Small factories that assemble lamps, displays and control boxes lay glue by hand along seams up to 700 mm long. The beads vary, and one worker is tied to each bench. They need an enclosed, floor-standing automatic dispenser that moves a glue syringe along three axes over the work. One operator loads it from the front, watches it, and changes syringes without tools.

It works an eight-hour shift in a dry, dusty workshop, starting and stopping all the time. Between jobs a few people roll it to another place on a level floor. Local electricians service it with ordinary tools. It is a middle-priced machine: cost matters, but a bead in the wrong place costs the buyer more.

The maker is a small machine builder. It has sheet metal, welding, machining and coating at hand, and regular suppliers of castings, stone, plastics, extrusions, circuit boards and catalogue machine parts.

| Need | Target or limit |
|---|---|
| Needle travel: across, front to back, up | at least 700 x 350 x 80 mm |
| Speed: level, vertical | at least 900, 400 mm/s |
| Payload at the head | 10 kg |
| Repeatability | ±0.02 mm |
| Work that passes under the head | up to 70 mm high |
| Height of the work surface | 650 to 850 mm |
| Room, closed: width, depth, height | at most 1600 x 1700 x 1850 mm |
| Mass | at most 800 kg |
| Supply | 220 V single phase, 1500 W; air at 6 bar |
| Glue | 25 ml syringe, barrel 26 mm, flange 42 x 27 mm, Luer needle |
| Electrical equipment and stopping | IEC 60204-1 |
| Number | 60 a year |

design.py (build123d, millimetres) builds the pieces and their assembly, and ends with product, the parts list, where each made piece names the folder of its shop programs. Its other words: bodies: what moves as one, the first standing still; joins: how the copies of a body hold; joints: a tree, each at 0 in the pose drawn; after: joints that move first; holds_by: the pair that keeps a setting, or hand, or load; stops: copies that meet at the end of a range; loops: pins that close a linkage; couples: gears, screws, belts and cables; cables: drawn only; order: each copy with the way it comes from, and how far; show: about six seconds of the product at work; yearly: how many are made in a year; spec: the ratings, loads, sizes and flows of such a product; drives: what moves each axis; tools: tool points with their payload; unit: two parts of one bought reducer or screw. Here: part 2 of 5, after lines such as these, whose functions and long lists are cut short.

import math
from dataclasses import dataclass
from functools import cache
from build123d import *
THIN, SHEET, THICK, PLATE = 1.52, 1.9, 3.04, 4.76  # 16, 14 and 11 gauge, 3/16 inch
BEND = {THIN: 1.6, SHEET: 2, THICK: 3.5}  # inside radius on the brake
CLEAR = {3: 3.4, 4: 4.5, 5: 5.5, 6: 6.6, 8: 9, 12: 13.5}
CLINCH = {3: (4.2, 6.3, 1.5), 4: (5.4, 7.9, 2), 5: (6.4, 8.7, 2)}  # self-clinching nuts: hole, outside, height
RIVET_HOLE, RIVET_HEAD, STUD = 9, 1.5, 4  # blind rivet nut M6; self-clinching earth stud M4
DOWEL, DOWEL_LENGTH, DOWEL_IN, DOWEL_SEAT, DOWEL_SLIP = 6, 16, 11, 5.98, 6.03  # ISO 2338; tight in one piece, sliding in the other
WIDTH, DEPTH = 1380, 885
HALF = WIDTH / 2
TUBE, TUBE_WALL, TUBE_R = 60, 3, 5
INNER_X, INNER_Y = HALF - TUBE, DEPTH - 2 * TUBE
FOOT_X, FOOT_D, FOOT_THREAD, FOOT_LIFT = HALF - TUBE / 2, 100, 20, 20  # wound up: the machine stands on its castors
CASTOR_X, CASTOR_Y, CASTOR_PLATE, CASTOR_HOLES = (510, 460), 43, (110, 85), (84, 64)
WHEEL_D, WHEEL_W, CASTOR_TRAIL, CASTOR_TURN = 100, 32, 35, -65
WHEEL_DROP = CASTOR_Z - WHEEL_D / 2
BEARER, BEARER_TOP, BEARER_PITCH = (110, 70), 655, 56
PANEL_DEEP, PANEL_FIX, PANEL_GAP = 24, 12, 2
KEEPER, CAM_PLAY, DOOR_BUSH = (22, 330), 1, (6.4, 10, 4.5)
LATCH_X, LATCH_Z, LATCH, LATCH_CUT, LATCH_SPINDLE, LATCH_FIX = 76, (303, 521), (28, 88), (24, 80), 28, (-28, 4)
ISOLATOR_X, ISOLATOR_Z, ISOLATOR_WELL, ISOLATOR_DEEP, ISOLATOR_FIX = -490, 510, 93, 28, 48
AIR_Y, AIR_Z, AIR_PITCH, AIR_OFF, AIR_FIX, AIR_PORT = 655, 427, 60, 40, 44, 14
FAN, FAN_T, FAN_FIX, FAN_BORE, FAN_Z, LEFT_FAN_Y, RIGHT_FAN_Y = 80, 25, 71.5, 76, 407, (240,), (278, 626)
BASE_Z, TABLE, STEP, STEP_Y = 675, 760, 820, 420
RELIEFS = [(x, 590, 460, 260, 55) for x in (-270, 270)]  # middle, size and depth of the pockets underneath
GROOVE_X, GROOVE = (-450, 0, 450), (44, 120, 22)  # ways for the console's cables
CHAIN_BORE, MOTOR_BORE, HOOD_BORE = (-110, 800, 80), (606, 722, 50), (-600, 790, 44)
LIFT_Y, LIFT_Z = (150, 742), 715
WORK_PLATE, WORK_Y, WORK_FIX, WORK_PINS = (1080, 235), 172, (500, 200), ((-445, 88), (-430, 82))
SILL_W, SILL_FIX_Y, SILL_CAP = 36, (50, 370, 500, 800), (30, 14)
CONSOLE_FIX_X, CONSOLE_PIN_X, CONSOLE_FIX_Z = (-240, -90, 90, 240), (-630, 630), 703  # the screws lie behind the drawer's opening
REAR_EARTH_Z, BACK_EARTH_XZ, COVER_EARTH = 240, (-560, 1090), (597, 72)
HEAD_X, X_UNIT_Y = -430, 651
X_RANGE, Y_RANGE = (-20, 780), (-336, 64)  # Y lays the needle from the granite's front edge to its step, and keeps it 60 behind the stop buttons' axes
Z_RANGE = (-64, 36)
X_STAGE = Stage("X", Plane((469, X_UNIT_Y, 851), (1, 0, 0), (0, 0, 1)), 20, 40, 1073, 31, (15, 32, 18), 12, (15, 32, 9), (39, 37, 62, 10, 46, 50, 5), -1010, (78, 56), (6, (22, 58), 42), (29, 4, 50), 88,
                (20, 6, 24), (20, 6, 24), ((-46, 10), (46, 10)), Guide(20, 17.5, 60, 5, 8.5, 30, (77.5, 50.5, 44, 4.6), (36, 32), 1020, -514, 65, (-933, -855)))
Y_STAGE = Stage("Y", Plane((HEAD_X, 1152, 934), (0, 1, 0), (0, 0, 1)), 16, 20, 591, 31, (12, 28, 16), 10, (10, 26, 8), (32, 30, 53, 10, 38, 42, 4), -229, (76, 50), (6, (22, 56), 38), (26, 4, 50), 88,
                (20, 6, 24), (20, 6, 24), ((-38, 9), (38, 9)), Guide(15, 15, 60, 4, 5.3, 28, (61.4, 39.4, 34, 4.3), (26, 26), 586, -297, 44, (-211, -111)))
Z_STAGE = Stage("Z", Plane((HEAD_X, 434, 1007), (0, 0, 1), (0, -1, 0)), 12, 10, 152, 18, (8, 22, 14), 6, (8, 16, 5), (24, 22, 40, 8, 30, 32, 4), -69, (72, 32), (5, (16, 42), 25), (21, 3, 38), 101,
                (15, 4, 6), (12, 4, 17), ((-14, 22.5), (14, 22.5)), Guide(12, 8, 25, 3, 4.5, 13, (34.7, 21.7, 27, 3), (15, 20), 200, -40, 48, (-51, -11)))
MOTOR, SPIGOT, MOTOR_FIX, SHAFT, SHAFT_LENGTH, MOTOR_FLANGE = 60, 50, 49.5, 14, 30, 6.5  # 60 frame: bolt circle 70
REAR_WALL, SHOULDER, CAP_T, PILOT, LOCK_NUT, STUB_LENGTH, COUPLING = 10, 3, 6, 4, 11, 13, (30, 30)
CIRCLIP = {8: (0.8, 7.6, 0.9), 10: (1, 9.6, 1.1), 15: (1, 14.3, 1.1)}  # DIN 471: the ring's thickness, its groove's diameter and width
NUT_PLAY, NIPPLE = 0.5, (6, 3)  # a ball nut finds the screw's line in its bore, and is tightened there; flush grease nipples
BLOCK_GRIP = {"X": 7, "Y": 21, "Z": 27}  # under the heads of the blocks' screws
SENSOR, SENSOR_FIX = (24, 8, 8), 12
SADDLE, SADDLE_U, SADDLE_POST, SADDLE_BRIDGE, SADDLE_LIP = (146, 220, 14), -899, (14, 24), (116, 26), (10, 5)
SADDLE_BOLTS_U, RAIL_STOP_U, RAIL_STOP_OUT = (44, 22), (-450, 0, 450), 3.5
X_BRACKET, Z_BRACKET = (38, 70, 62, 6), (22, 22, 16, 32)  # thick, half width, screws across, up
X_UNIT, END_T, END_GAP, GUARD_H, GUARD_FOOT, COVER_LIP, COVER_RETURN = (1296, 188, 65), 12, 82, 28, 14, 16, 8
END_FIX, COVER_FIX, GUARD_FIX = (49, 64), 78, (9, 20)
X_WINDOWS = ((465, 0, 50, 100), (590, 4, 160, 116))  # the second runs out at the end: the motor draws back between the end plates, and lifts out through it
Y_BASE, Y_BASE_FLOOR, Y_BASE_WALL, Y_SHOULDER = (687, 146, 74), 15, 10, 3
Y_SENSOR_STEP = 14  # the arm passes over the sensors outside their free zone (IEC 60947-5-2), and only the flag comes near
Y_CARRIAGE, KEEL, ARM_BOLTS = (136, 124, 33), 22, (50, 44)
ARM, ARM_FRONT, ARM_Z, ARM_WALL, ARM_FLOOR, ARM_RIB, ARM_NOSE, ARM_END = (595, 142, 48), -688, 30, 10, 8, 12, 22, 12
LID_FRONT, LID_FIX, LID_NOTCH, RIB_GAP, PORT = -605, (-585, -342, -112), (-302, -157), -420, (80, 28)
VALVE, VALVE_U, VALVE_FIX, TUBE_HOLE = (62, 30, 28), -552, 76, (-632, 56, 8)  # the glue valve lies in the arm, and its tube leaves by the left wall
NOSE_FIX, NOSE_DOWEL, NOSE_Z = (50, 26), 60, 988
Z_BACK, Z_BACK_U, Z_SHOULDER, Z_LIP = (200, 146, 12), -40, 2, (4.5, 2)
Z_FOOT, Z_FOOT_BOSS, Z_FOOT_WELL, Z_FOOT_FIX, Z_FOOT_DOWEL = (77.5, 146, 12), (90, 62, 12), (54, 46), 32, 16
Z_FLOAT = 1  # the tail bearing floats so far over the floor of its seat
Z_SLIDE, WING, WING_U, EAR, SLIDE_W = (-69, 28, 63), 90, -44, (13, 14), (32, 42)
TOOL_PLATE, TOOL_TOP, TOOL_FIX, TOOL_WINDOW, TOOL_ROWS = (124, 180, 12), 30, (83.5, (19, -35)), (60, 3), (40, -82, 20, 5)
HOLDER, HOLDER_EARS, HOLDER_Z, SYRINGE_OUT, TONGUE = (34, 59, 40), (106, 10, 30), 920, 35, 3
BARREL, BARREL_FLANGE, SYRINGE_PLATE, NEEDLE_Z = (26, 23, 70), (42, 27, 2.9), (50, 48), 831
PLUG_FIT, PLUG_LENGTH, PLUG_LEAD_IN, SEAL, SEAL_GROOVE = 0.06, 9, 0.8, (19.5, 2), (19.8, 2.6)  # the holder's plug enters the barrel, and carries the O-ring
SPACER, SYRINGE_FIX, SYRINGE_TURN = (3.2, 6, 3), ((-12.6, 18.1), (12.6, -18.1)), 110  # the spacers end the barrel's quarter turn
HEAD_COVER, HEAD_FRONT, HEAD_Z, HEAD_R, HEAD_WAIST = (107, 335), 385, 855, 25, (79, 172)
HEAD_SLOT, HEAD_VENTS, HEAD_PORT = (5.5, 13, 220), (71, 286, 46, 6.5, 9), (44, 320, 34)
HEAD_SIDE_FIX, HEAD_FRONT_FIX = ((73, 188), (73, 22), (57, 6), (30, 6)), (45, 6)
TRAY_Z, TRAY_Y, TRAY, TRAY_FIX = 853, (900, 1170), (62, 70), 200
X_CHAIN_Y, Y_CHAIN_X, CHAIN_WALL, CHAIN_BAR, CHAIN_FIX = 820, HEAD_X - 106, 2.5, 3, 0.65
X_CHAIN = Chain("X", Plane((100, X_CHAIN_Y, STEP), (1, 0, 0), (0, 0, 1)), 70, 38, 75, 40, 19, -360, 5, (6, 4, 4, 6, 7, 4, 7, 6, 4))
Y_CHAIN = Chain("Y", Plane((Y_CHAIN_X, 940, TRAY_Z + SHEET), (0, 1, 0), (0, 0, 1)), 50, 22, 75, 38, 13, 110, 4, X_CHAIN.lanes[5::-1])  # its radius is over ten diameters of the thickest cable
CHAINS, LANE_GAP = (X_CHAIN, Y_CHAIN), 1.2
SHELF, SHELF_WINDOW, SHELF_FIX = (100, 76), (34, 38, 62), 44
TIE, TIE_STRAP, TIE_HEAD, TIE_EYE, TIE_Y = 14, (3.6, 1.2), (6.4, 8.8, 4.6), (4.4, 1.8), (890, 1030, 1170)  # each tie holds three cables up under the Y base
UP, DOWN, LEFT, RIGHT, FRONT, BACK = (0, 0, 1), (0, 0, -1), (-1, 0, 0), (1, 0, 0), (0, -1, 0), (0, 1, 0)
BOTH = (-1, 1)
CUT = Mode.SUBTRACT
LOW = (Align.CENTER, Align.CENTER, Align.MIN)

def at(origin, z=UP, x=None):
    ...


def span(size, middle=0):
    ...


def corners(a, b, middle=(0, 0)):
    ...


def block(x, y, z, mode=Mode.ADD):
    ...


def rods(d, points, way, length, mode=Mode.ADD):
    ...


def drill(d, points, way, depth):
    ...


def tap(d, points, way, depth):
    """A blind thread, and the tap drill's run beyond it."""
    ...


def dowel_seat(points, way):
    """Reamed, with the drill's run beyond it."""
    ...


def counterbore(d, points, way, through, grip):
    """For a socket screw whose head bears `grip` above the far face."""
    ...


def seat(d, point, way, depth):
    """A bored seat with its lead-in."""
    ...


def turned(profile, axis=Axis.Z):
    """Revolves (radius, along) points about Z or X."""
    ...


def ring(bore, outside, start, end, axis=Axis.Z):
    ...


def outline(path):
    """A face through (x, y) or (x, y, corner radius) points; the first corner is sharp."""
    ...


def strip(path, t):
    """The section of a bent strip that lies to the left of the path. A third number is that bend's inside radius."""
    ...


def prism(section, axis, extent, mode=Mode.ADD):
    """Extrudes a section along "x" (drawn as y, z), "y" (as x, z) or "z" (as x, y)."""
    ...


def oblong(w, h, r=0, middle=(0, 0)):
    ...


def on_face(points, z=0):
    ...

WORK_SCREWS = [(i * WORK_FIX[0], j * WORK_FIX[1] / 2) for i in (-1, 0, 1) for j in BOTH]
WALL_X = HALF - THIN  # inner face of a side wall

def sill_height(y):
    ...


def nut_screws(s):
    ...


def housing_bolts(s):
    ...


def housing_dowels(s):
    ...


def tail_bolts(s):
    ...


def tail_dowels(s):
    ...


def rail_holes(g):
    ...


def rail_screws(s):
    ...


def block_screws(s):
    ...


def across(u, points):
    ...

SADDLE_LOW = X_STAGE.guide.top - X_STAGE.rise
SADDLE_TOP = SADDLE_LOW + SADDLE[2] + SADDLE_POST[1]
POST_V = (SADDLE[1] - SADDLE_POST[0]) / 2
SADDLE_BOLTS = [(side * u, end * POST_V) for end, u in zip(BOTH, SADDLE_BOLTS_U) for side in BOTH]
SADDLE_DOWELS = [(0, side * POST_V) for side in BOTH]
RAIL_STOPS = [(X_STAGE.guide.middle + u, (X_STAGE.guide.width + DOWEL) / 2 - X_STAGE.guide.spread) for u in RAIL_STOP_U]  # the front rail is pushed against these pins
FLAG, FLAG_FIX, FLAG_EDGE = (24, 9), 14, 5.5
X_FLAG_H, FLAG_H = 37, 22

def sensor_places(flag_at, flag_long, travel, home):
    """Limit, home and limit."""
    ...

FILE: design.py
def make_saddle():
    length, width, thick = SADDLE
    g, deck, bridge = X_STAGE.guide, SADDLE_LOW + thick, SADDLE_BRIDGE[1]
    datum = g.block[2] / 2 - g.spread
    with BuildPart() as saddle:
        block(span(length), span(width), (SADDLE_LOW, deck))
        block(span(length), span(SADDLE_BRIDGE[0]), (deck, bridge))  # bridges the screw, and meets the motor's bumpers
        block(span(length), (datum, datum + SADDLE_LIP[0]), (SADDLE_LOW - SADDLE_LIP[1], SADDLE_LOW))  # the front blocks lie against it
        for side in BOTH:
            block(span(length), span(SADDLE_POST[0], side * POST_V), (deck, SADDLE_TOP))
        block(span(length), span(X_STAGE.d + 8), (SADDLE_LOW, X_STAGE.d / 2 + 3), CUT)
        counterbore(5, [(u - SADDLE_U, v, bridge) for u, v in block_screws(X_STAGE)], DOWN, bridge - SADDLE_LOW, BLOCK_GRIP["X"])
        tap(6, on_face(SADDLE_BOLTS, SADDLE_TOP), DOWN, 14)
        dowel_seat(on_face(SADDLE_DOWELS, SADDLE_TOP), DOWN)
        tap(5, [(-length / 2, side * X_BRACKET[2], X_BRACKET[3]) for side in BOTH], RIGHT, 12)
        tap(3, [(side * FLAG_FIX / 2, width / 2, 10) for side in BOTH], FRONT, 7)
    return saddle.part


END_V, END_H = X_UNIT[1] / 2 - THIN, X_UNIT[2] - THIN
END_X = X_UNIT[0] / 2 - END_T / 2
FLANGE_LENGTH = X_UNIT[0] - 2 * END_T - 8


def make_x_end_plate():
    """One at each corner of the unit; the origin lies under the screw's axis."""
    with BuildPart() as plate:
        prism(outline([(END_GAP / 2, 0), (END_V, 0), (END_V, END_H, 2), (END_GAP / 2, END_H)]), "x", span(END_T))
        counterbore(5, [(0, v, END_H) for v in END_FIX], DOWN, END_H, 40)
        tap(4, [(0, COVER_FIX, END_H)], DOWN, 9)
        tap(3, [(0, END_V, z) for z in GUARD_FIX], FRONT, 7)
    return plate.part


def make_x_guard():
    """The outer face on y = 0; the foot stiffens it between the end plates."""
    with BuildPart() as guard:
        prism(strip([(0, GUARD_H), (0, 0), (GUARD_FOOT, 0)], THIN), "x", span(FLANGE_LENGTH))
        block(span(X_UNIT[0]), (0, THIN), (4, GUARD_H))
        drill(CLEAR[3], [(side * END_X, 0, z) for z in GUARD_FIX for side in BOTH], BACK, THIN)
    return guard.part


def make_x_cover():
    """Between the end plates its lips are turned in, so that it spans the unit 5 clear of the saddle."""
    half = X_UNIT[1] / 2
    with BuildPart() as cover:
        prism(strip([(half, 4 - COVER_LIP), (half, 0), (-half, 0), (-half, 4 - COVER_LIP)], THIN), "x", span(X_UNIT[0]))
        prism(strip([(half - COVER_RETURN, -COVER_LIP), (half, -COVER_LIP), (half, 0), (-half, 0), (-half, -COVER_LIP), (COVER_RETURN - half, -COVER_LIP)], THIN), "x", span(FLANGE_LENGTH))
        drill(CLEAR[4], on_face(corners(2 * END_X, 2 * COVER_FIX)), DOWN, THIN)
        drill(STUD, [(*COVER_EARTH, 0)], DOWN, THIN)
        for x, y, w, h in X_WINDOWS:
            prism(oblong(w, h, 4, (x, y)), "z", (-THIN, 0), CUT)
    return cover.part


def flag(high):
    """Screwed to the face y = 0; its foot lies on z = 0."""
    with BuildPart() as piece:
        prism(strip([(0, high), (0, 0), (FLAG[1], 0)], THIN), "x", span(FLAG[0]))
        drill(CLEAR[3], [(side * FLAG_FIX / 2, 0, high - FLAG_EDGE) for side in BOTH], BACK, THIN)
    return piece.part


def make_x_flag():
    return flag(X_FLAG_H)


def make_flag():
    return flag(FLAG_H)


# ---------------------------------------------------------------- Y unit, in the Y stage's coordinates
Y_LOW = -Y_STAGE.rise - Y_BASE_FLOOR
Y_WALL_TOP = Y_LOW + Y_BASE[2] - Y_SENSOR_STEP  # of the right wall, where the sensors sit
Y_WALL_V = Y_BASE[1] / 2 - Y_BASE_WALL / 2


def y_along(y):
    return y - Y_STAGE.frame.origin.Y


def from_saddle(points):
    return [(y_along(X_UNIT_Y + v), -u) for u, v in points]


Y_CARRIAGE_U = Y_STAGE.nut_at + Y_CARRIAGE[0] / 2
ARM_REAR = ARM_FRONT + ARM[0]
Y_SENSOR_U = sensor_places(ARM_REAR + FLAG[1] / 2, FLAG[1], Y_RANGE, -200)
SHELF_SCREWS = [(y_along(X_CHAIN_Y) + side * SHELF_FIX / 2, Y_LOW + 22) for side in BOTH]
TRAY_SCREWS = [(y_along(sum(TRAY_Y) / 2) + side * TRAY_FIX / 2, Y_LOW + 24) for side in BOTH]
TIE_REACH, TIE_DROP = TIE_EYE[0] + TIE_HEAD[2] + TIE / 2, (TIE_HEAD[0] + TIE_STRAP[1] + TIE) / 2  # from a tie's screw to the middle of its cables


def tie_places():
    """Two for the cables that cross to the Y chain, and a row for those that run back to the motor."""
    bundles = [(X_CHAIN_Y + lane(X_CHAIN, 1), RIGHT), (X_CHAIN_Y + lane(X_CHAIN, 4), LEFT), *[(y, FRONT) for y in TIE_Y]]
    return [at((y_along(y), 0, Y_LOW - TIE_DROP), way, DOWN) for y, way in bundles]


def make_y_base():
    """Its walls rise to just under the arm: they carry the carriage where it overhangs the saddle."""
    length, width, high = Y_BASE
    s, bed, top, inner = Y_STAGE, -Y_STAGE.rise, Y_LOW + high, width / 2 - Y_BASE_WALL
    along = (s.housing[0] - length, s.housing[0])
    with BuildPart() as base:
        block(along, span(width), (Y_LOW, top))
        block(along, (-inner, inner), (bed, top), CUT)
        block(along, (-width / 2, -inner), (Y_WALL_TOP, top), CUT)
        block(along, (s.guide.spread + s.guide.width / 2, inner), (bed, bed + Y_SHOULDER))  # the left rail lies against it
        drill(4, on_face(rail_screws(s), bed), DOWN, Y_BASE_FLOOR)
        drill(4, [(place * Pos(-TIE_DROP, 0, -TIE_REACH)).position for place in tie_places()], UP, Y_BASE_FLOOR)
        drill(6, on_face(housing_bolts(s) + tail_bolts(s), bed), DOWN, Y_BASE_FLOOR)
        counterbore(6, on_face(from_saddle(SADDLE_BOLTS), bed), DOWN, Y_BASE_FLOOR, 8)
        drill(DOWEL_SLIP, on_face(from_saddle(SADDLE_DOWELS) + housing_dowels(s) + tail_dowels(s), bed), DOWN, Y_BASE_FLOOR)
        tap(3, [(u - SENSOR_FIX, -Y_WALL_V, Y_WALL_TOP) for u in Y_SENSOR_U], DOWN, 8)
        drill(5, [(u, -width / 2, w) for u, w in SHELF_SCREWS], BACK, Y_BASE_WALL)
        drill(5, [(u, width / 2, w) for u, w in TRAY_SCREWS], FRONT, Y_BASE_WALL)
    return base.part


ARM_SCREWS = corners(2 * ARM_BOLTS[0], 2 * ARM_BOLTS[1], (Y_CARRIAGE_U, 0))
ARM_DOWELS = [(Y_CARRIAGE_U, side * ARM_BOLTS[1]) for side in BOTH]
Y_FLAG_V, Y_FLAG_W = -60, Y_WALL_TOP + SENSOR[2] + 1.5


def make_y_carriage():
    """Its keel holds the ball nut, and the left blocks lie against the keel."""
    length, width, high = Y_CARRIAGE
    s = Y_STAGE
    datum = s.guide.spread - s.guide.block[2] / 2
    with BuildPart() as carriage:
        block(span(length, Y_CARRIAGE_U), span(width), (ARM_Z - high, ARM_Z))
        block(span(length, Y_CARRIAGE_U), (1 - datum, datum), (-KEEL, ARM_Z - high))
        seat(s.nut[0] + NUT_PLAY, (s.nut_at, 0, 0), RIGHT, s.nut[1] + 1)
        drill(s.d + 4, [(s.nut_at, 0, 0)], RIGHT, length)
        tap(4, across(s.nut_at, nut_screws(s)), RIGHT, 12)
        counterbore(4, on_face(block_screws(s), ARM_Z), DOWN, high, BLOCK_GRIP["Y"])
        tap(6, on_face(ARM_SCREWS, ARM_Z), DOWN, 14)
        dowel_seat(on_face(ARM_DOWELS, ARM_Z), DOWN)
    return carriage.part


ARM_TOP = ARM_Z + ARM[2]
TROUGH = (ARM[1] - ARM_RIB) / 2 - ARM_WALL
TROUGH_V = (ARM_RIB + TROUGH) / 2
NOSE_W = NOSE_Z - Y_STAGE.frame.origin.Z
LUG_Y = Y_CHAIN.frame.origin.Y + Y_CHAIN.reach - CHAIN_FIX * Y_CHAIN.pitch
LUG_TOP = TRAY_Z + SHEET + 2 * Y_CHAIN.radius
LUG_SCREWS = [(y_along(LUG_Y) + side * 11, ARM_Z + 18) for side in BOTH]
VALVE_SCREWS = [(VALVE_U + side * VALVE_FIX / 2, TROUGH_V) for side in BOTH]


def make_arm():
    length, width, high = ARM
    long = length - ARM_NOSE - ARM_END
    with BuildPart() as arm:
        block((ARM_FRONT, ARM_REAR), span(width), (ARM_Z, ARM_TOP))
        for side in BOTH:
            prism(oblong(long, TROUGH, 9, (ARM_FRONT + ARM_NOSE + long / 2, side * TROUGH_V)), "z", (ARM_Z + ARM_FLOOR, ARM_TOP), CUT)
        block(span(PORT[0], RIB_GAP), span(ARM_RIB), (ARM_TOP - PORT[1], ARM_TOP), CUT)  # the cables cross the rib here
        drill(CLEAR[6], on_face(ARM_SCREWS, ARM_Z), UP, ARM_FLOOR)
        drill(DOWEL_SLIP, on_face(ARM_DOWELS, ARM_Z), UP, ARM_FLOOR)
        drill(4, on_face(VALVE_SCREWS, ARM_Z), UP, ARM_FLOOR)
        tap(4, [(u, 0, ARM_TOP) for u in LID_FIX], DOWN, 9)
        tap(6, across(ARM_FRONT, corners(*NOSE_FIX, (0, NOSE_W))), RIGHT, 14)
        dowel_seat(across(ARM_FRONT, [(side * NOSE_DOWEL, NOSE_W) for side in BOTH]), RIGHT)
        tap(3, [(ARM_REAR, Y_FLAG_V + side * FLAG_FIX / 2, Y_FLAG_W + FLAG_H - FLAG_EDGE) for side in BOTH], LEFT, 7)
        drill(4, [(u, width / 2, w) for u, w in LUG_SCREWS], FRONT, ARM_WALL)
        drill(TUBE_HOLE[2], [(TUBE_HOLE[0], width / 2, TUBE_HOLE[1])], FRONT, ARM_WALL)
    return arm.part


def make_arm_lid():
    with BuildPart() as lid:
        with BuildSketch():
            with Locations(((LID_FRONT + ARM_REAR) / 2, 0)):
                RectangleRounded(ARM_REAR - LID_FRONT, ARM[1], 2)
            with Locations((sum(LID_NOTCH) / 2, ARM[1] / 2)):  # the cables' way in
                RectangleRounded(LID_NOTCH[1] - LID_NOTCH[0], ARM[1] - ARM_RIB, 6, mode=CUT)
            with Locations(*[(u, 0) for u in LID_FIX]):
                Circle(CLEAR[4] / 2, mode=CUT)
        extrude(amount=THIN)
    return lid.part


def chain_slopes(c, moved=0):
    """Each link's slope, when the moving end has run so far toward the bend."""
    start, bend = c.links / 2, math.degrees(c.pitch / c.radius)
    for _ in range(40):
        slopes = [min(max((k - start) * bend, 0), 180) for k in range(c.links)]
        x, z = (c.pitch * sum(f(math.radians(a)) for a in slopes) for f in (math.cos, math.sin))
        start, bend = start + (c.reach + moved - x) / (2 * c.pitch), bend * z / (2 * c.radius)
    return slopes


def chain_ends(c):
    return [Location(c.frame) * Pos(x, 0, z + c.high / 2) for x, z in ((0, 0), (c.reach, 2 * c.radius))]


def chain_links(c):
    links, pin = [], chain_ends(c)[0]
    for slope in chain_slopes(c):
        links.append(pin * Rot(Y=-slope))
        pin = links[-1] * Pos(c.pitch) * Rot(Y=slope)
    return links


def chain_holes(c):
    return [(-CHAIN_FIX * c.pitch, side * (c.width / 2 - 12), -c.high / 2) for side in BOTH]


def lane(c, k):
    """How far the k-th cable lies from the chain's middle."""
    return (sum(c.lanes[:k]) - sum(c.lanes[k + 1:]) + LANE_GAP * (2 * k + 1 - len(c.lanes))) / 2


def chain_screws(c):
    return [tuple((end * Pos(hole)).position) for end in chain_ends(c) for hole in chain_holes(c)]


SHELF_TOP = STEP + 2 * X_CHAIN.radius
SHELF_X = HEAD_X + Y_BASE[1] / 2


def make_chain_bracket():
    """Screwed to the face x = 0; the chain lies on z = 0."""
    with BuildPart() as bracket:
        prism(strip([(SHELF[0], 0), (0, 0), (0, -75)], THICK), "y", span(SHELF[1]))
        prism(oblong(*SHELF_WINDOW[1:], 5, (SHELF_WINDOW[0], 0)), "z", (-THICK, 0), CUT)
        drill(CLINCH[5][0], [(x - SHELF_X, y - X_CHAIN_Y, 0) for x, y, _ in chain_screws(X_CHAIN)[2:]], DOWN, THICK)
        drill(CLEAR[5], [(0, u - y_along(X_CHAIN_Y), Y_STAGE.frame.origin.Z + w - SHELF_TOP) for u, w in SHELF_SCREWS], RIGHT, THICK)
    return bracket.part


def make_chain_tray():
    """Screwed to the face x = 0; it lies on z = 0."""
    middle = sum(TRAY_Y) / 2
    with BuildPart() as tray:
        prism(strip([(-TRAY[0], 0), (0, 0), (0, TRAY[1])], SHEET), "y", span(TRAY_Y[1] - TRAY_Y[0]))
        drill(CLINCH[4][0], [(x - HEAD_X + Y_BASE[1] / 2, y - middle, 0) for x, y, _ in chain_screws(Y_CHAIN)[:2]], UP, SHEET)
        drill(CLEAR[5], [(0, u - y_along(middle), Y_STAGE.frame.origin.Z + w - TRAY_Z) for u, w in TRAY_SCREWS], LEFT, SHEET)
    return tray.part


def make_chain_lug():
    """Screwed to the face x = 0; the chain lies on z = 0."""
    with BuildPart() as lug:
        prism(strip([(0, -34), (0, 0), (-TRAY[0], 0)], SHEET), "y", span(38))
        drill(CLINCH[4][0], [(x - HEAD_X + ARM[1] / 2, 0, 0) for x, *_ in chain_screws(Y_CHAIN)[2:]], DOWN, SHEET)
        drill(CLEAR[4], [(0, u - y_along(LUG_Y), Y_STAGE.frame.origin.Z + w - LUG_TOP) for u, w in LUG_SCREWS], LEFT, SHEET)
    return lug.part


# ---------------------------------------------------------------- Z unit, in the Z stage's coordinates
Z_BED = -Z_STAGE.rise
Z_REAR = Z_BED - Z_BACK[2]
Z_BOTTOM = Z_BACK_U - Z_BACK[0] / 2
Z_FLAG_U = -31
Z_SENSOR_U = sensor_places(Z_FLAG_U, FLAG[0], Z_RANGE, 0)
Z_SENSOR_V = -67.5
Z_ORIGIN = Z_STAGE.frame.origin
NOSE_U = NOSE_Z - Z_ORIGIN.Z
COVER_SCREWS = [(HEAD_Z + z - Z_ORIGIN.Z, Z_ORIGIN.Y - HEAD_FRONT - y) for y, z in HEAD_SIDE_FIX]
FOOT_DOWELS = [(side * Z_FOOT_DOWEL, Z_REAR + Z_BACK[2] / 2) for side in BOTH]


def make_z_back_plate():
    length, width, thick = Z_BACK
    s = Z_STAGE
    with BuildPart() as plate:
        block(span(length, Z_BACK_U), span(width), (Z_REAR, Z_BED))
        block(span(length, Z_BACK_U), (s.guide.spread + s.guide.width / 2, width / 2), (Z_BED, Z_BED + Z_SHOULDER))  # the left rail lies against it
        drill(3, on_face(rail_screws(s) + [(u - SENSOR_FIX, Z_SENSOR_V) for u in Z_SENSOR_U], Z_BED), DOWN, thick)
        drill(5, on_face(housing_bolts(s), Z_BED), DOWN, thick)
        counterbore(6, on_face(corners(NOSE_FIX[1], NOSE_FIX[0], (NOSE_U, 0)), Z_BED), DOWN, thick, 5.5)
        drill(DOWEL_SLIP, on_face([(NOSE_U, side * NOSE_DOWEL) for side in BOTH] + housing_dowels(s), Z_REAR), UP, thick + Z_SHOULDER)
        dowel_seat(across(Z_BOTTOM, FOOT_DOWELS), RIGHT)
        tap(5, [(Z_BOTTOM, side * Z_FOOT_FIX, Z_BED - thick / 2) for side in BOTH], RIGHT, 12)
        for side in BOTH:
            tap(3, [(u, side * width / 2, w) for u, w in COVER_SCREWS[:2]], (0, -side, 0), 7)
    return plate.part


def make_z_foot():
    """The back plate stands on z = 0; X lies across the head, Y toward its front."""
    deep, width, thick = Z_FOOT
    floor = -thick
    with BuildPart() as foot:
        block(span(width), (Z_REAR, Z_REAR + deep), (floor, 0))
        prism(oblong(*Z_FOOT_BOSS[:2], 4, (0, 12.5)), "z", (floor - Z_FOOT_BOSS[2], floor))
        prism(oblong(*Z_FOOT_WELL, 7, (0, 7.5)), "z", (floor, 0), CUT)  # the nut sinks into it
        seat(Z_STAGE.tail[1], (0, 0, floor), DOWN, Z_STAGE.tail[2] + Z_FLOAT)
        drill(Z_STAGE.tail[1] - 1, [(0, 0, floor)], DOWN, Z_FOOT_BOSS[2])  # clears the circlip's lugs
        drill(Z_STAGE.tail_bumper[1], on_face(Z_STAGE.bumpers, floor), DOWN, Z_FOOT_BOSS[2])
        drill(DOWEL_SLIP, on_face(FOOT_DOWELS), DOWN, thick)
        drill(CLEAR[5], [(side * Z_FOOT_FIX, Z_REAR + Z_BACK[2] / 2, 0) for side in BOTH], DOWN, thick)
        for side in BOTH:
            tap(3, [(side * width / 2, w, floor / 2) for _, w in COVER_SCREWS[2:]], (-side, 0, 0), 7)
        tap(3, [(side * HEAD_FRONT_FIX[0], Z_REAR + deep, floor / 2) for side in BOTH], FRONT, 7)
    return foot.part


EAR_TOP = SLIDE_W[1] + EAR[1]
TOOL_SCREWS = [(u, side * TOOL_FIX[0]) for u in TOOL_FIX[1] for side in BOTH]
Z_BRACKET_U = Z_STAGE.nut_at + Z_BRACKET[0] / 2
Z_FLAG_W = Z_BED + SENSOR[2] + 1.5


def make_z_slide():
    low, top, half = Z_SLIDE
    g = Z_STAGE.guide
    pad, datum = Z_BED + g.top, g.spread + g.block[2] / 2
    halves = (-half, datum + Z_LIP[0])
    right, left = ([(low, v), (WING_U, v, 9), (WING_U, side * WING), (top, side * WING)] for side, v in zip(BOTH, halves))
    with BuildPart() as slide:
        prism(outline([*left, *right[::-1]]), "z", SLIDE_W)
        for side, v in zip(BOTH, halves):
            block((low, top), (v, side * (2 * g.spread - half)), (pad, SLIDE_W[0]))
            block((WING_U, top), (side * WING, side * (WING - EAR[0])), (SLIDE_W[1], EAR_TOP))
        block((low, top), (datum, halves[1]), (pad - Z_LIP[1], pad))  # the left blocks lie against it
        counterbore(3, on_face(block_screws(Z_STAGE), SLIDE_W[1]), DOWN, SLIDE_W[1] - pad, BLOCK_GRIP["Z"])
        counterbore(5, [(Z_BRACKET_U, side * Z_BRACKET[2], SLIDE_W[1]) for side in BOTH], DOWN, SLIDE_W[1] - SLIDE_W[0], 4)
        tap(4, on_face(TOOL_SCREWS, EAR_TOP), DOWN, 11)
        tap(3, [(Z_FLAG_U + side * FLAG_FIX / 2, -half, Z_FLAG_W + FLAG_H - FLAG_EDGE) for side in BOTH], BACK, 7)
    return slide.part


TOOL_HOLES = [(TOOL_ROWS[1] + k * TOOL_ROWS[2], side * TOOL_ROWS[0]) for k in range(TOOL_ROWS[3]) for side in BOTH]

TOOL_Y = Z_ORIGIN.Y - EAR_TOP - TOOL_PLATE[2]


def make_tool_plate():
    high, width, thick = TOOL_PLATE
    low, half, top = TOOL_TOP - high, TOOL_WINDOW[0] / 2, TOOL_WINDOW[1]
    with BuildPart() as plate:
        prism(outline([(low, half), (low, width / 2), (TOOL_TOP, width / 2), (TOOL_TOP, -width / 2), (low, -width / 2), (low, -half), (top, -half, 8), (top, half, 8)]), "z", (0, thick))
        counterbore(4, on_face(TOOL_SCREWS, thick), DOWN, thick, 7.5)
        drill(5, on_face(TOOL_HOLES, thick), DOWN, thick)
    return plate.part


HOLDER_FIX_Z = Z_ORIGIN.Z + TOOL_ROWS[1] + TOOL_ROWS[2] - HOLDER_Z
PLUG_D = BARREL[1] - PLUG_FIT


def make_syringe_holder():
    """The barrel's flange lies under z = 0, about the origin; the ears lie on the tool plate, and the tongue fits its window."""
    wide, long, high = HOLDER
    back, ear, r = SYRINGE_OUT, SYRINGE_OUT - HOLDER_EARS[1], PLUG_D / 2
    right = [(HOLDER_EARS[0] / 2, back), (HOLDER_EARS[0] / 2, ear, 3), (wide / 2, ear, 8), (wide / 2, back - long, 6)]
    low, top = span(SEAL_GROOVE[1], -PLUG_LENGTH / 2)
    port = [(0, back + TONGUE, HOLDER_FIX_Z)]
    with BuildPart() as holder:
        prism(outline([*right, *[(-p[0], *p[1:]) for p in right[::-1]]]), "z", (high - HOLDER_EARS[2], high))
        prism(outline([(wide / 2, back), right[-1], (-wide / 2, *right[-1][1:]), (-wide / 2, back)]), "z", (0, high - HOLDER_EARS[2]))
        block(span(TOOL_WINDOW[0] - 0.04), (back, back + TONGUE), (high - HOLDER_EARS[2], high))
        turned([(0, 0), (r, 0), (r, top), (SEAL_GROOVE[0] / 2, top), (SEAL_GROOVE[0] / 2, low), (r, low), (r, PLUG_LEAD_IN - PLUG_LENGTH), (r - PLUG_LEAD_IN, -PLUG_LENGTH), (0, -PLUG_LENGTH)])
        drill(CLEAR[5], [(side * TOOL_ROWS[0], back, HOLDER_FIX_Z) for side in BOTH], FRONT, HOLDER_EARS[1])
        tap(3, on_face(SYRINGE_FIX), UP, 12)
        drill(4.2, [(0, 0, -PLUG_LENGTH)], UP, PLUG_LENGTH + HOLDER_FIX_Z + 4)  # the air's way
        for d, deep in ((4.2, back), (5, 21), (10, 14)):
            drill(d, port, FRONT, TONGUE + deep)
    return holder.part


def make_syringe_plate():
    """A bayonet: the barrel's flange goes up through the slot, and lies on the plate after a quarter turn."""
    with BuildPart() as plate:
        with BuildSketch():
            RectangleRounded(*SYRINGE_PLATE, 12)
            SlotOverall(BARREL_FLANGE[0] + 0.6, BARREL_FLANGE[1] + 0.6, mode=CUT)
            with Locations(*SYRINGE_FIX):
                Circle(CLEAR[3] / 2, mode=CUT)
        extrude(amount=-THICK)
    return plate.part


def make_head_cover():
    """The origin lies on the lower edge of its front."""
    deep, high = HEAD_COVER
    with BuildPart() as cover:
        prism(strip([(deep, HEAD_WAIST[1]), (deep, high), (0, high, HEAD_R - THIN), (0, 0)], THIN), "x", span(Z_BACK[1]))
        drill(CLEAR[3], [(side * HEAD_FRONT_FIX[0], 0, HEAD_FRONT_FIX[1]) for side in BOTH], BACK, THIN)
        x, top, wide = HEAD_PORT
        prism(oblong(wide, top, 10, (x, top / 2)), "y", (deep - THIN, deep), CUT)  # open below: the cover goes on and off over the plugged cables
    return cover.part


def make_head_side():
    deep, high = HEAD_COVER
    y, z, long, pitch, count = HEAD_VENTS
    with BuildPart() as side:
        prism(outline([(0, 0), (HEAD_WAIST[0], 0), HEAD_WAIST, (deep, HEAD_WAIST[1]), (deep, high, BEND[THIN] + THIN), (0, high, HEAD_R)]), "x", span(THIN))
        block(span(THIN), (HEAD_SLOT[0], HEAD_SLOT[0] + HEAD_SLOT[1]), (0, HEAD_SLOT[2]), CUT)
        with BuildSketch(Plane.YZ):
            with Locations((y, z)), GridLocations(0, pitch, 1, count):
                SlotOverall(long, 3)
            with Locations(*HEAD_SIDE_FIX):
                Circle(CLEAR[3] / 2)
        extrude(amount=THIN, both=True, mode=CUT)
    return side.part


# ---------------------------------------------------------------- bought: screws, nuts, pins
def hexagon(flats, start, end, mode=Mode.ADD):
    with BuildSketch() as section:
        RegularPolygon(flats / 2, 6, major_radius=False)
    prism(section.sketch, "z", (start, end), mode)


HEADS = {"ISO4762": {3: (5.5, 3), 4: (7, 4), 5: (8.5, 5), 6: (10, 6), 8: (13, 8), 12: (18, 12)}, "ISO7380": {3: (5.7, 1.65), 4: (7.6, 2.2), 5: (9.5, 2.75), 6: (10.5, 3.3), 8: (14, 4.4)}}
KEYS = {"ISO4762": {3: 2.5, 4: 3, 5: 4, 6: 5, 8: 6, 12: 10}, "ISO7380": {3: 2, 4: 2.5, 5: 3, 6: 4, 8: 5}}
NUTS = {3: (5.5, 2.4), 4: (7, 3.2), 6: (10, 5.2), 16: (24, 14.8), 20: (30, 18)}


@cache
def make_screw(standard, d, length):
    shank = [(0, -length), (0.4 * d, -length), (d / 2, 0.1 * d - length)]
    with BuildPart() as screw:
        head, top = HEADS[standard][d]
        crown = [(head / 2, 0.9 * top), (0.45 * head, top)] if standard == "ISO4762" else [(head / 2, 0.15 * top), (0.42 * head, 0.6 * top), (0.26 * head, top)]
        turned([*shank, (d / 2, 0), (head / 2, 0), *crown, (0, top)])
        hexagon(KEYS[standard][d], top - 0.35 * d, top, CUT)
    return screw.part


@cache
def make_nut(d, flats=None, high=None):
    flats, high = (flats, high) if flats else NUTS[d]
    with BuildPart() as nut:
        hexagon(flats, 0, high)
        drill(d, [(0, 0, 0)], UP, high)
    return nut.part


@cache
def make_fan_nut():
    """With a nylon insert."""
    with BuildPart() as nut:
        add(make_nut(4))
        ring(4, 6.2, NUTS[4][1], 5)
    return nut.part


@cache
def make_clinch_nut(d):
    hole, outside, high = CLINCH[d]
    with BuildPart() as nut:
        turned([(d / 2, -0.9), (hole / 2, -0.9), (hole / 2, 0), (outside / 2, 0), (outside / 2, high), (d / 2, high)])
    return nut.part


@cache
def make_rivet_nut():  # setting folds its neck to a collar behind the wall; it is drawn unset
    with BuildPart() as nut:
        turned([(3, -14), (RIVET_HOLE / 2, -14), (RIVET_HOLE / 2, 0), (6.5, 0), (6.5, RIVET_HEAD), (3.6, RIVET_HEAD), (3.6, -7.5), (3, -7.5)])
    return nut.part


@cache
def make_earth_stud():
    with BuildPart() as stud:
        turned([(0, 0), (STUD / 2, 0), (STUD / 2, 9.5), (STUD / 2 - 0.5, 10), (0, 10)])
    return stud.part


@cache
def make_washer(bore, outside, thick):
    with BuildPart() as washer:
        ring(bore, outside, 0, thick)
    return washer.part


def make_sill_cap():
    """It grips an M6 screw's head, and hides the washer."""
    d, high = SILL_CAP
    with BuildPart() as cover:
        turned([(0, 8), (4.98, 8), (4.98, 2), (6.5, 2), (6.5, 0), (d / 2, 0), (d / 2, high), (0, high)])
        fillet(cover.edges().filter_by(GeomType.CIRCLE).group_by(Axis.Z)[-1], 3)
    return cover.part


@cache
def make_dowel():
    with BuildPart() as dowel:
        Cylinder(DOWEL / 2, DOWEL_LENGTH, align=LOW)
        chamfer(dowel.edges().filter_by(GeomType.CIRCLE), 0.5)
    return dowel.part


# ---------------------------------------------------------------- bought: guides, screws and motors, along X, and bearings, along Z
def rail_section(g, play):
    half, groove, low, high = g.width / 2 + play, g.width / 10, 0.45 * g.high - play, 0.75 * g.high - play
    right = [(half, 0), (half, low - groove), (half - groove, low), (half - groove, high - groove / 2), (half, high), (half, g.high + play)]
    return outline([*right, *[(-y, z) for y, z in right[::-1]]])


def make_rail(g):
    with BuildPart() as rail:
        prism(rail_section(g, 0), "x", span(g.length))
        drill(g.screw + 0.5, [(u, 0, 0) for u in rail_holes(g)], UP, g.high)
        drill({3: 6, 4: 7.5, 5: 9.5}[g.screw], [(u, 0, g.high) for u in rail_holes(g)], DOWN, g.sink)
    return rail.part


def make_block(g):
    long, steel, wide, gap = g.block
    with BuildPart() as piece:
        block(span(steel), span(wide), (gap, g.top))
        block(span(long), span(wide - 1), (gap, g.top - 0.6))
        prism(rail_section(g, 0.04), "x", span(long), CUT)
        drill(g.screw, on_face(corners(*g.fix), g.top), DOWN, g.screw + 1)
        if g is X_STAGE.guide:  # greased with a guard off; the lighter stages' blocks carry oil packs
            rods(NIPPLE[0], [(long / 2, 0, g.top - 6)], RIGHT, NIPPLE[1])
    return piece.part


def journal(s):
    return s.fixed[2] + LOCK_NUT + 2


def make_ball_screw(s):  # its ball track is drawn plain, at the outside diameter
    r, k, j, b = s.d / 2, s.tail[0] / 2, s.fixed[0] / 2, s.stub / 2
    tail, groove, end = -s.thread, -s.thread - s.tail[2], journal(s) + STUB_LENGTH
    _, root, wide = CIRCLIP[s.tail[0]]
    with BuildPart() as screw:
        turned([(0, groove - 4), (k - 0.5, groove - 4), (k, groove - 3.5), (k, groove - wide), (root / 2, groove - wide), (root / 2, groove), (k, groove), (k, tail), (r - 0.8, tail), (r, tail + 0.8),
                (r, -0.5), (r - 0.5, 0), (j, 0), (j, journal(s) - 0.6), (j - 0.6, journal(s)), (b, journal(s)), (b, end - 0.5), (b - 0.5, end), (0, end)], Axis.X)
    return screw.part


def make_ball_nut(s):
    body, long, flange, thick, flats, _, screw = s.nut
    with BuildPart() as nut:
        turned([(s.d / 2 + 0.05, -thick), (flange / 2, -thick), (flange / 2, 0), (body / 2 - 0.01, 0), (body / 2 - 0.01, long - 0.8), (body / 2 - 0.8, long), (s.d / 2 + 0.05, long)], Axis.X)
        block((-thick, long), span(flange), span(flats), Mode.INTERSECT)
        drill(CLEAR[screw], across(0, nut_screws(s)), LEFT, thick)
        if s is X_STAGE:
            rods(NIPPLE[0], [(-thick / 2, 1 - flange / 2, 0)], FRONT, NIPPLE[1] + 1)
    return nut.part


def make_bearing(sizes, outer):
    bore, outside, wide = sizes
    race = bore + 0.32 * (outside - bore)
    with BuildPart() as piece:
        if outer:
            land = outside - 0.3 * (outside - bore)
            turned([(race / 2 + 0.05, 0.3), (land / 2, 0.3), (land / 2, 0), (outside / 2, 0), (outside / 2, wide), (land / 2, wide), (land / 2, wide - 0.3), (race / 2 + 0.05, wide - 0.3)])
        else:
            ring(bore, race, 0, wide)
    return piece.part


def make_circlip(s):
    bore = s.tail[0]
    thick, root, _ = CIRCLIP[bore]
    with BuildPart() as clip:
        ring(root, 1.25 * bore, 0, thick)
        block(span(2), (0, bore), (0, thick), CUT)
    return clip.part


def make_lock_nut(s):
    bore = s.fixed[0]
    with BuildPart() as nut:
        ring(bore, bore + 4, 0, 5)
        hexagon(bore + 6, 5, LOCK_NUT)
        drill(bore, [(0, 0, 0)], UP, LOCK_NUT)
    return nut.part


def make_coupling(s):  # a screw across each slit draws its hub shut; the screws are not drawn
    """Two slit hubs and the disc pack between them; the origin lies between the shafts."""
    r, half = COUPLING[0] / 2, COUPLING[1] / 2
    with BuildPart() as coupling:
        turned([(s.stub / 2, 2 - half), (r, 2 - half), (r, -2), (r - 2, -2), (r - 2, 2), (r, 2), (r, half), (SHAFT / 2, half), (SHAFT / 2, 0), (s.stub / 2, 0)], Axis.X)
        for side in BOTH:
            block((side * 3, side * half), span(1), (0, r), CUT)
            drill(5, [(side * 8, 4, r - 4)], BACK, r)
    return coupling.part


def make_motor(s):
    """The flange bears on x = 0; the sockets look toward +Y on X and Y, and to the rear on Z."""
    with BuildPart() as motor:
        prism(oblong(MOTOR, MOTOR, 5), "x", (0, s.motor - 20))
        for v, w in corners(MOTOR - 8, MOTOR - 8):
            prism(oblong(13, 13, 4, (v, w)), "x", (MOTOR_FLANGE, s.motor), CUT)
        rods(MOTOR - 6, [(s.motor - 20, 0, 0)], RIGHT, 20)  # encoder
        rods(SPIGOT - 0.02, [(0, 0, 0)], LEFT, 3)
        drill(CLEAR[4], across(0, corners(MOTOR_FIX, MOTOR_FIX)), RIGHT, MOTOR_FLANGE)
        for u in (s.motor - 45, s.motor - 12):
            if s is Z_STAGE:
                block(span(16, u), span(22), (-MOTOR / 2 - 9, -20))
            else:
                block(span(16, u), (20, MOTOR / 2 + 9), span(22))
        drill(SHAFT + 0.1, [(-3, 0, 0)], RIGHT, 53)
    return motor.part


@cache
def make_motor_shaft():
    with BuildPart() as shaft:
        turned([(0, -SHAFT_LENGTH), (SHAFT / 2 - 0.5, -SHAFT_LENGTH), (SHAFT / 2, 0.5 - SHAFT_LENGTH), (SHAFT / 2, 49.9), (0, 49.9)], Axis.X)
    return shaft.part


@cache
def make_bumper(d, stud, length):
    with BuildPart() as bumper:
        turned([(0, -1.5 * stud), (stud / 2, -1.5 * stud), (stud / 2, 0), (d / 2, 0), (d / 2, length - 1), (d / 2 - 1, length), (0, length)])
    return bumper.part


@cache
def make_sensor():
    """It senses over the origin."""
    with BuildPart() as sensor:
        block((-7, 5), span(SENSOR[1]), (0, SENSOR[2]))
        block((5 - SENSOR[0], -7), span(SENSOR[1]), (0, 4))
        drill(3.2, [(-SENSOR_FIX, 0, 0)], UP, 4)
    return sensor.part


def make_chain_link(c, inner):
    """From the pin at the origin along X. The shoulders meet when it is straight, and when it is bent toward Z as far as it may."""
    h, p = c.high / 2, c.pitch
    wedge = h * math.tan(0.55 * p / c.radius)
    with BuildPart() as link:
        for side in BOTH:
            for layer in (0, 1):
                face = side * (c.width / 2 - layer * (CHAIN_WALL + 0.1))
                prism(outline([(0.3, -h), (p - 0.3, -h), (p - 0.3, 0), (p - wedge, h), (wedge, h), (0.3, 0)]), "y", (face, face - side * CHAIN_WALL))
                rods(c.high + (-0.4 if layer == inner else 0.2), [(x, face, 0) for x in (0, p)], (0, -side, 0), CHAIN_WALL, Mode.ADD if layer == inner else CUT)
            pins = [(x, side * c.width / 2, 0) for x in (0, p)]
            if inner:
                rods(c.high / 3, pins, (0, -side, 0), 2 * CHAIN_WALL)
            else:
                drill(c.high / 3 + 0.3, pins, (0, -side, 0), CHAIN_WALL)
            block(span(0.4 * p, p / 2), span(c.width), (side * h, side * (h - CHAIN_BAR)))
    return link.part


def make_chain_end(c):
    h, p = c.high / 2, c.pitch
    with BuildPart() as end:
        for side in BOTH:
            face = side * c.width / 2
            prism(outline([(-p, -h), (-0.32 * p, -h), (0, 0), (-0.32 * p, h), (-p, h, 4)]), "y", (face, face - side * CHAIN_WALL))
            rods(c.high - 0.4, [(0, face, 0)], (0, -side, 0), CHAIN_WALL)
            drill(c.high / 3 + 0.3, [(0, face, 0)], (0, -side, 0), CHAIN_WALL)
        block((-p, -0.32 * p), span(c.width), (-h, CHAIN_BAR - h))
        drill(CLEAR[c.screw], chain_holes(c), UP, CHAIN_BAR)
    return end.part


@cache
def make_cable_clamp(c):
    """The strain relief in a chain's end: a comb, into which each cable snaps from above."""
    with BuildPart() as clamp:
        block((-c.pitch, 4 - c.pitch), span(c.width - 2 * CHAIN_WALL), (CHAIN_BAR - c.high / 2, 6))
        for k, d in enumerate(c.lanes):
            drill(d, [(-c.pitch, lane(c, k), 0)], RIGHT, 4)
            block((-c.pitch, 4 - c.pitch), span(0.8 * d, lane(c, k)), (0, 6), CUT)
    return clamp.part


def make_cable_tie():
    """Closed round its cables, which run along Y through the origin; the back of its eye looks toward -X."""
    (wide, thick), (long, broad, high), (hole, eye), r = TIE_STRAP, TIE_HEAD, TIE_EYE, TIE / 2
    with BuildPart() as tie:
        with Locations((-r - thick / 2, 0, -r - high / 2)):
            Box(long, broad, high)
            fillet(tie.edges().filter_by(Axis.Z), long / 5)
            fillet(tie.faces().sort_by(Axis.Z)[0].edges(), thick / 3)
            Box(2 * thick, wide + 0.6, high, mode=CUT)  # the slot for the tail
            Box(thick, wide, high)  # the tail, cut flush
        with BuildSketch(Plane.XZ):  # the strap leaves the head sideways, and comes back down into it
            for size, mode in ((r + thick, Mode.ADD), (r, CUT)):
                Circle(size, mode=mode)
                Rectangle(size, size, align=Align.MAX, mode=mode)
        extrude(amount=wide / 2, both=True)
        with BuildSketch(Plane((-TIE_DROP, 0, -TIE_REACH), BACK, RIGHT)):
            Circle(hole)
            with Locations((0, hole / 2 + 0.5)):
                Rectangle(1.4 * hole, hole + 1)
            Circle(hole / 2, mode=CUT)
        extrude(amount=eye)
    return tie.part


# ---------------------------------------------------------------- bought: the granite base and what carries it
def bearer_places():
    x, y = INNER_X - BEARER[1] / 2, DEPTH - TUBE - BEARER[1] / 2
    return [at((side * x, along, BEARER_TOP), UP, way) for side in BOTH for along, way in ((170, BACK), (620, FRONT))] + [at((100, y, BEARER_TOP), UP, RIGHT)]


def in_stage(s, points, w):
    return [tuple(s.frame.from_local_coords((u, v, w))) for u, v in points]


X_SENSOR_X = sensor_places(HEAD_X, FLAG[0], X_RANGE, 60)
X_SENSOR_Y = X_UNIT_Y + SADDLE[1] / 2 + 5.5
SILL_X = WALL_X - SILL_W / 2
SILL_SCREWS = [(side * SILL_X, y, sill_height(y)) for side in BOTH for y in SILL_FIX_Y]
INSERTS = [  # thread, depth, way in, places
    (5, 14, DOWN, in_stage(X_STAGE, rail_screws(X_STAGE), -X_STAGE.rise) + [p for v in END_FIX for p in on_face(corners(2 * END_X, 2 * v, (0, X_UNIT_Y)), STEP)] + chain_screws(X_CHAIN)[:2]),
    (6, 16, DOWN, in_stage(X_STAGE, housing_bolts(X_STAGE) + tail_bolts(X_STAGE), -X_STAGE.rise) + SILL_SCREWS),
    (4, 12, DOWN, [(x, WORK_Y + y, TABLE) for x, y in WORK_SCREWS]),
    (3, 10, DOWN, [(x - SENSOR_FIX, X_SENSOR_Y, STEP) for x in X_SENSOR_X]),
    (8, 20, BACK, [(x, 0, CONSOLE_FIX_Z) for x in CONSOLE_FIX_X]),
    (12, 26, UP, [tuple((place * Pos(BEARER_PITCH / 2, 0, BASE_Z - BEARER_TOP)).position) for place in bearer_places()]),
]
BUSHES = [  # for dowels: bore, depth, way in, places
    (DOWEL_SEAT, DOWEL_LENGTH - RAIL_STOP_OUT, DOWN, in_stage(X_STAGE, RAIL_STOPS, -X_STAGE.rise)),
    (DOWEL_SLIP, 8, DOWN, in_stage(X_STAGE, housing_dowels(X_STAGE) + tail_dowels(X_STAGE), -X_STAGE.rise)),
    (DOWEL_SEAT, DOWEL_IN, BACK, [(x, 0, CONSOLE_FIX_Z) for x in CONSOLE_PIN_X]),
]


def make_granite_base():  # its threads and dowel holes are stainless inserts, bonded in by the stone works; they are drawn as plain holes
    """In the machine's coordinates. The X unit's inserts are bonded in blank, then drilled in one set-up: threads to +-0.1, each pair of dowel holes to +-0.01, the rail stops in line to 0.02."""
    with BuildPart() as base:
        prism(outline([(0, BASE_Z), (DEPTH, BASE_Z), (DEPTH, STEP), (STEP_Y, STEP), (STEP_Y, TABLE), (0, TABLE)]), "x", span(WIDTH))
        chamfer(base.edges().filter_by(Axis.X).filter_by_position(Axis.Z, STEP, STEP).sort_by(Axis.Y)[0], 1.5)
        for x, y, w, h, deep in RELIEFS:
            prism(oblong(w, h, 30, (x, y)), "z", (BASE_Z, BASE_Z + deep), CUT)
        for x in GROOVE_X:
            block(span(GROOVE[0], x), (0, GROOVE[1]), (BASE_Z, BASE_Z + GROOVE[2]), CUT)
        for x, y, d in (CHAIN_BORE, MOTOR_BORE, HOOD_BORE):
            drill(d, [(x, y, STEP)], DOWN, STEP - BASE_Z)
        for d, deep, way, points in INSERTS + BUSHES:
            drill(d, points, way, deep)
        for side in BOTH:
            drill(22.1, [(side * HALF, y, LIFT_Z) for y in LIFT_Y], (-side, 0, 0), 35)
    return base.part


@cache
def make_base_pad():
    with BuildPart() as pad:
        turned([(0, -62), (8, -62), (8, -10), (20, -8), (20, 0), (0, 0)])
        hexagon(8, -62, -54, CUT)
    return pad.part


@cache
def make_foot_pad():
    with BuildPart() as pad:
        turned([(0, 0), (FOOT_D / 2, 0), (FOOT_D / 2, 11), (FOOT_D / 2 - 4, 16), (34, 27), (20, 34), (12, 36), (12, 22), (0, 22)])
        rods(20, [(side * 38, 0, 0) for side in BOTH], UP, 31)
        drill(9, [(side * 38, 0, 31) for side in BOTH], DOWN, 20)
    return pad.part


@cache
def make_foot_stud():
    with BuildPart() as stud:
        turned([(0, 22), (12, 22), (12, 40), (FOOT_THREAD / 2, 40), (FOOT_THREAD / 2, 150), (0, 150)])
        hexagon(24, 40, 50)
    return stud.part


def castor_axle(swivel):
    turn = math.radians(CASTOR_TURN)
    return Pos(CASTOR_TRAIL * math.cos(turn), CASTOR_TRAIL * math.sin(turn), -WHEEL_DROP) * Rot(Z=CASTOR_TURN) if swivel else Pos(0, 0, -WHEEL_DROP)


@cache
def make_castor_fork(swivel):
    """Its plate bears on z = 0."""
    lean, crown, inner = CASTOR_TRAIL * swivel, -13 if swivel else -4, WHEEL_W / 2 + 5
    with BuildPart() as legs:
        prism(outline([(-lean - 30, crown + WHEEL_DROP), (-lean - 30, 42, 20), (-14, -13, 11), (14, -13, 11), (30 - lean + 8 * swivel, 42, 20), (30 - lean, crown + WHEEL_DROP)]), "y", span(2 * inner + 7))
        block(span(200), span(2 * inner), (-20, crown + WHEEL_DROP - (3.5 if swivel else 0)), CUT)
        rods(12, [(0, -inner - 12, 0)], BACK, 2 * inner + 24)
        rods(20, [(0, -inner - 9, 0), (0, inner + 3.5, 0)], BACK, 5.5)
    with BuildPart() as fork:
        prism(oblong(CASTOR_PLATE[0] - 4, CASTOR_PLATE[1] - 2, 8), "z", (-4, 0))
        if swivel:
            turned([(0, -4), (34, -4), (36, -8), (33, -13.5), (0, -13.5)])
        add(castor_axle(swivel) * legs.part)
        drill(CLEAR[8], on_face(corners(*CASTOR_HOLES)), DOWN, 4)
    return fork.part


@cache
def make_castor_wheel():
    with BuildPart() as wheel:
        half = [(6.1, 20.5), (14, 20.5), (16, 9), (33, 9), (36, 15), (41, 15)]
        turned([*half, *[(r, -h) for r, h in half[::-1]]])
    return wheel.part


@cache
def make_castor_tyre():
    with BuildPart() as tyre:
        ring(82, WHEEL_D, -WHEEL_W / 2, WHEEL_W / 2)
        fillet(tyre.edges().filter_by(GeomType.CIRCLE).group_by(SortBy.RADIUS)[-1], 5)
    return tyre.part


# ---------------------------------------------------------------- bought: what sits in a panel; the panel's face on z = 0, Z toward the user
@cache
def make_fan():
    with BuildPart() as fan:
        prism(oblong(FAN, FAN, 4), "z", (-FAN_T, 0))
        drill(FAN_BORE, [(0, 0, 0)], DOWN, FAN_T)
        drill(CLEAR[4], on_face(corners(FAN_FIX, FAN_FIX)), DOWN, FAN_T)
        rods(32, [(0, 0, -FAN_T)], UP, 4)
        with Locations((0, 0, 1.5 - FAN_T)), PolarLocations(0, 2, 45, 180):
            Box(FAN_BORE + 2, 3, 3)
    return fan.part


@cache
def make_fan_rotor():
    with BuildPart() as rotor:
        rods(32, [(0, 0, 4 - FAN_T)], UP, FAN_T - 6)
        with Locations((0, 0, -11)), PolarLocations(25, 7):
            Box(22, 18, 1.2, rotation=(40, 0, 0))
    return rotor.part


@cache
def make_fan_guard():
    with BuildPart() as guard:
        for d in range(16, FAN, 15):
            ring(d - 1.6, d + 1.6, 1.2, 2.8)
        with Locations((0, 0, 0.8)), PolarLocations(0, 2, 45, 180):
            Box(FAN_FIX * math.sqrt(2), 2, 1.6)
        rods(8, on_face(corners(FAN_FIX, FAN_FIX)), UP, 1.6)
        drill(CLEAR[4], on_face(corners(FAN_FIX, FAN_FIX)), UP, 1.6)
    return guard.part


LATCH_DEEP, CAM_Z = 20, -PANEL_DEEP - THICK - CAM_PLAY


@cache
def make_latch_body():
    with BuildPart() as body:
        prism(oblong(*LATCH, 2), "z", (0, 2))
        block(span(LATCH_CUT[0] - 0.4), span(LATCH_CUT[1] - 0.4), (-LATCH_DEEP, 0))
        drill(12.1, [(0, LATCH_SPINDLE, 2)], DOWN, LATCH_DEEP + 2)
        drill(4, [(0, y, -LATCH_DEEP) for y in LATCH_FIX], UP, 10)
    return body.part


@cache
def make_latch_handle():
    with BuildPart() as handle:
        prism(oblong(18, 46, 2, (0, -13)), "z", (2.05, 4.5))
        rods(12, [(0, 0, CAM_Z)], UP, 3 - CAM_Z)
        block(span(8), span(8), (CAM_Z - 2.5, CAM_Z))
        drill(5, [(0, 0, CAM_Z - 2.5)], UP, 12)
    return handle.part


@cache
def make_latch_button():
    with BuildPart() as button:
        prism(oblong(18, 18, 2, (0, -19)), "z", (2, 4.5))
    return button.part


@cache
def make_latch_cam():
    with BuildPart() as cam:
        prism(oblong(48, 18, 4, (-15, 0)), "z", (CAM_Z - 2.5, CAM_Z))
        block(span(8.1), span(8.1), (CAM_Z - 2.5, CAM_Z), CUT)
    return cam.part


@cache
def make_latch_clip():
    half = LATCH_CUT[0] / 2 + 3
    with BuildPart() as clip:
        prism(strip([(-half, -THIN), (-half, -LATCH_DEEP - THIN), (half, -LATCH_DEEP - THIN), (half, -THIN)], THIN), "y", (LATCH_FIX[0] - 8, LATCH_FIX[1] + 8))
        drill(CLEAR[4], [(0, y, -LATCH_DEEP) for y in LATCH_FIX], DOWN, THIN)
    return clip.part


def make_isolator_plate():
    with BuildPart() as plate:
        prism(oblong(64, 64, 4), "z", (0, 8))
        rods(64, [(0, 0, 8)], UP, 6)
        drill(8.1, [(0, 0, 0)], UP, 14)
        drill(CLEAR[4], on_face(corners(ISOLATOR_FIX, ISOLATOR_FIX)), UP, 14)
        drill(8, on_face(corners(ISOLATOR_FIX, ISOLATOR_FIX), 6), UP, 8)
    return plate.part


def make_isolator_knob():
    with BuildPart() as knob:
        turned([(0, -18), (4, -18), (4, 14.1), (29, 14.1), (29, 28), (25, 28), (23, 20), (0, 20)])
        prism(outline([(0, -33), (6, -30, 3), (8, 10, 10), (4, 26, 3), (-4, 26, 3), (-8, 10, 10), (-6, -30, 3)]), "z", (19, 42))
    return knob.part


def make_isolator():
    with BuildPart() as body:
        prism(oblong(60, 60, 4), "z", (-12, 0))
        prism(oblong(48, 48, 6), "z", (-62, -12))
        drill(8.1, [(0, 0, 0)], DOWN, 20)
        drill(4, on_face(corners(ISOLATOR_FIX, ISOLATOR_FIX)), DOWN, 12)
    return body.part


AIR_UNIT, AIR_NECK, AIR_PEG = (54, 62), 32, 6
AIR_FACE = AIR_OFF + AIR_UNIT[0] / 2 - 5
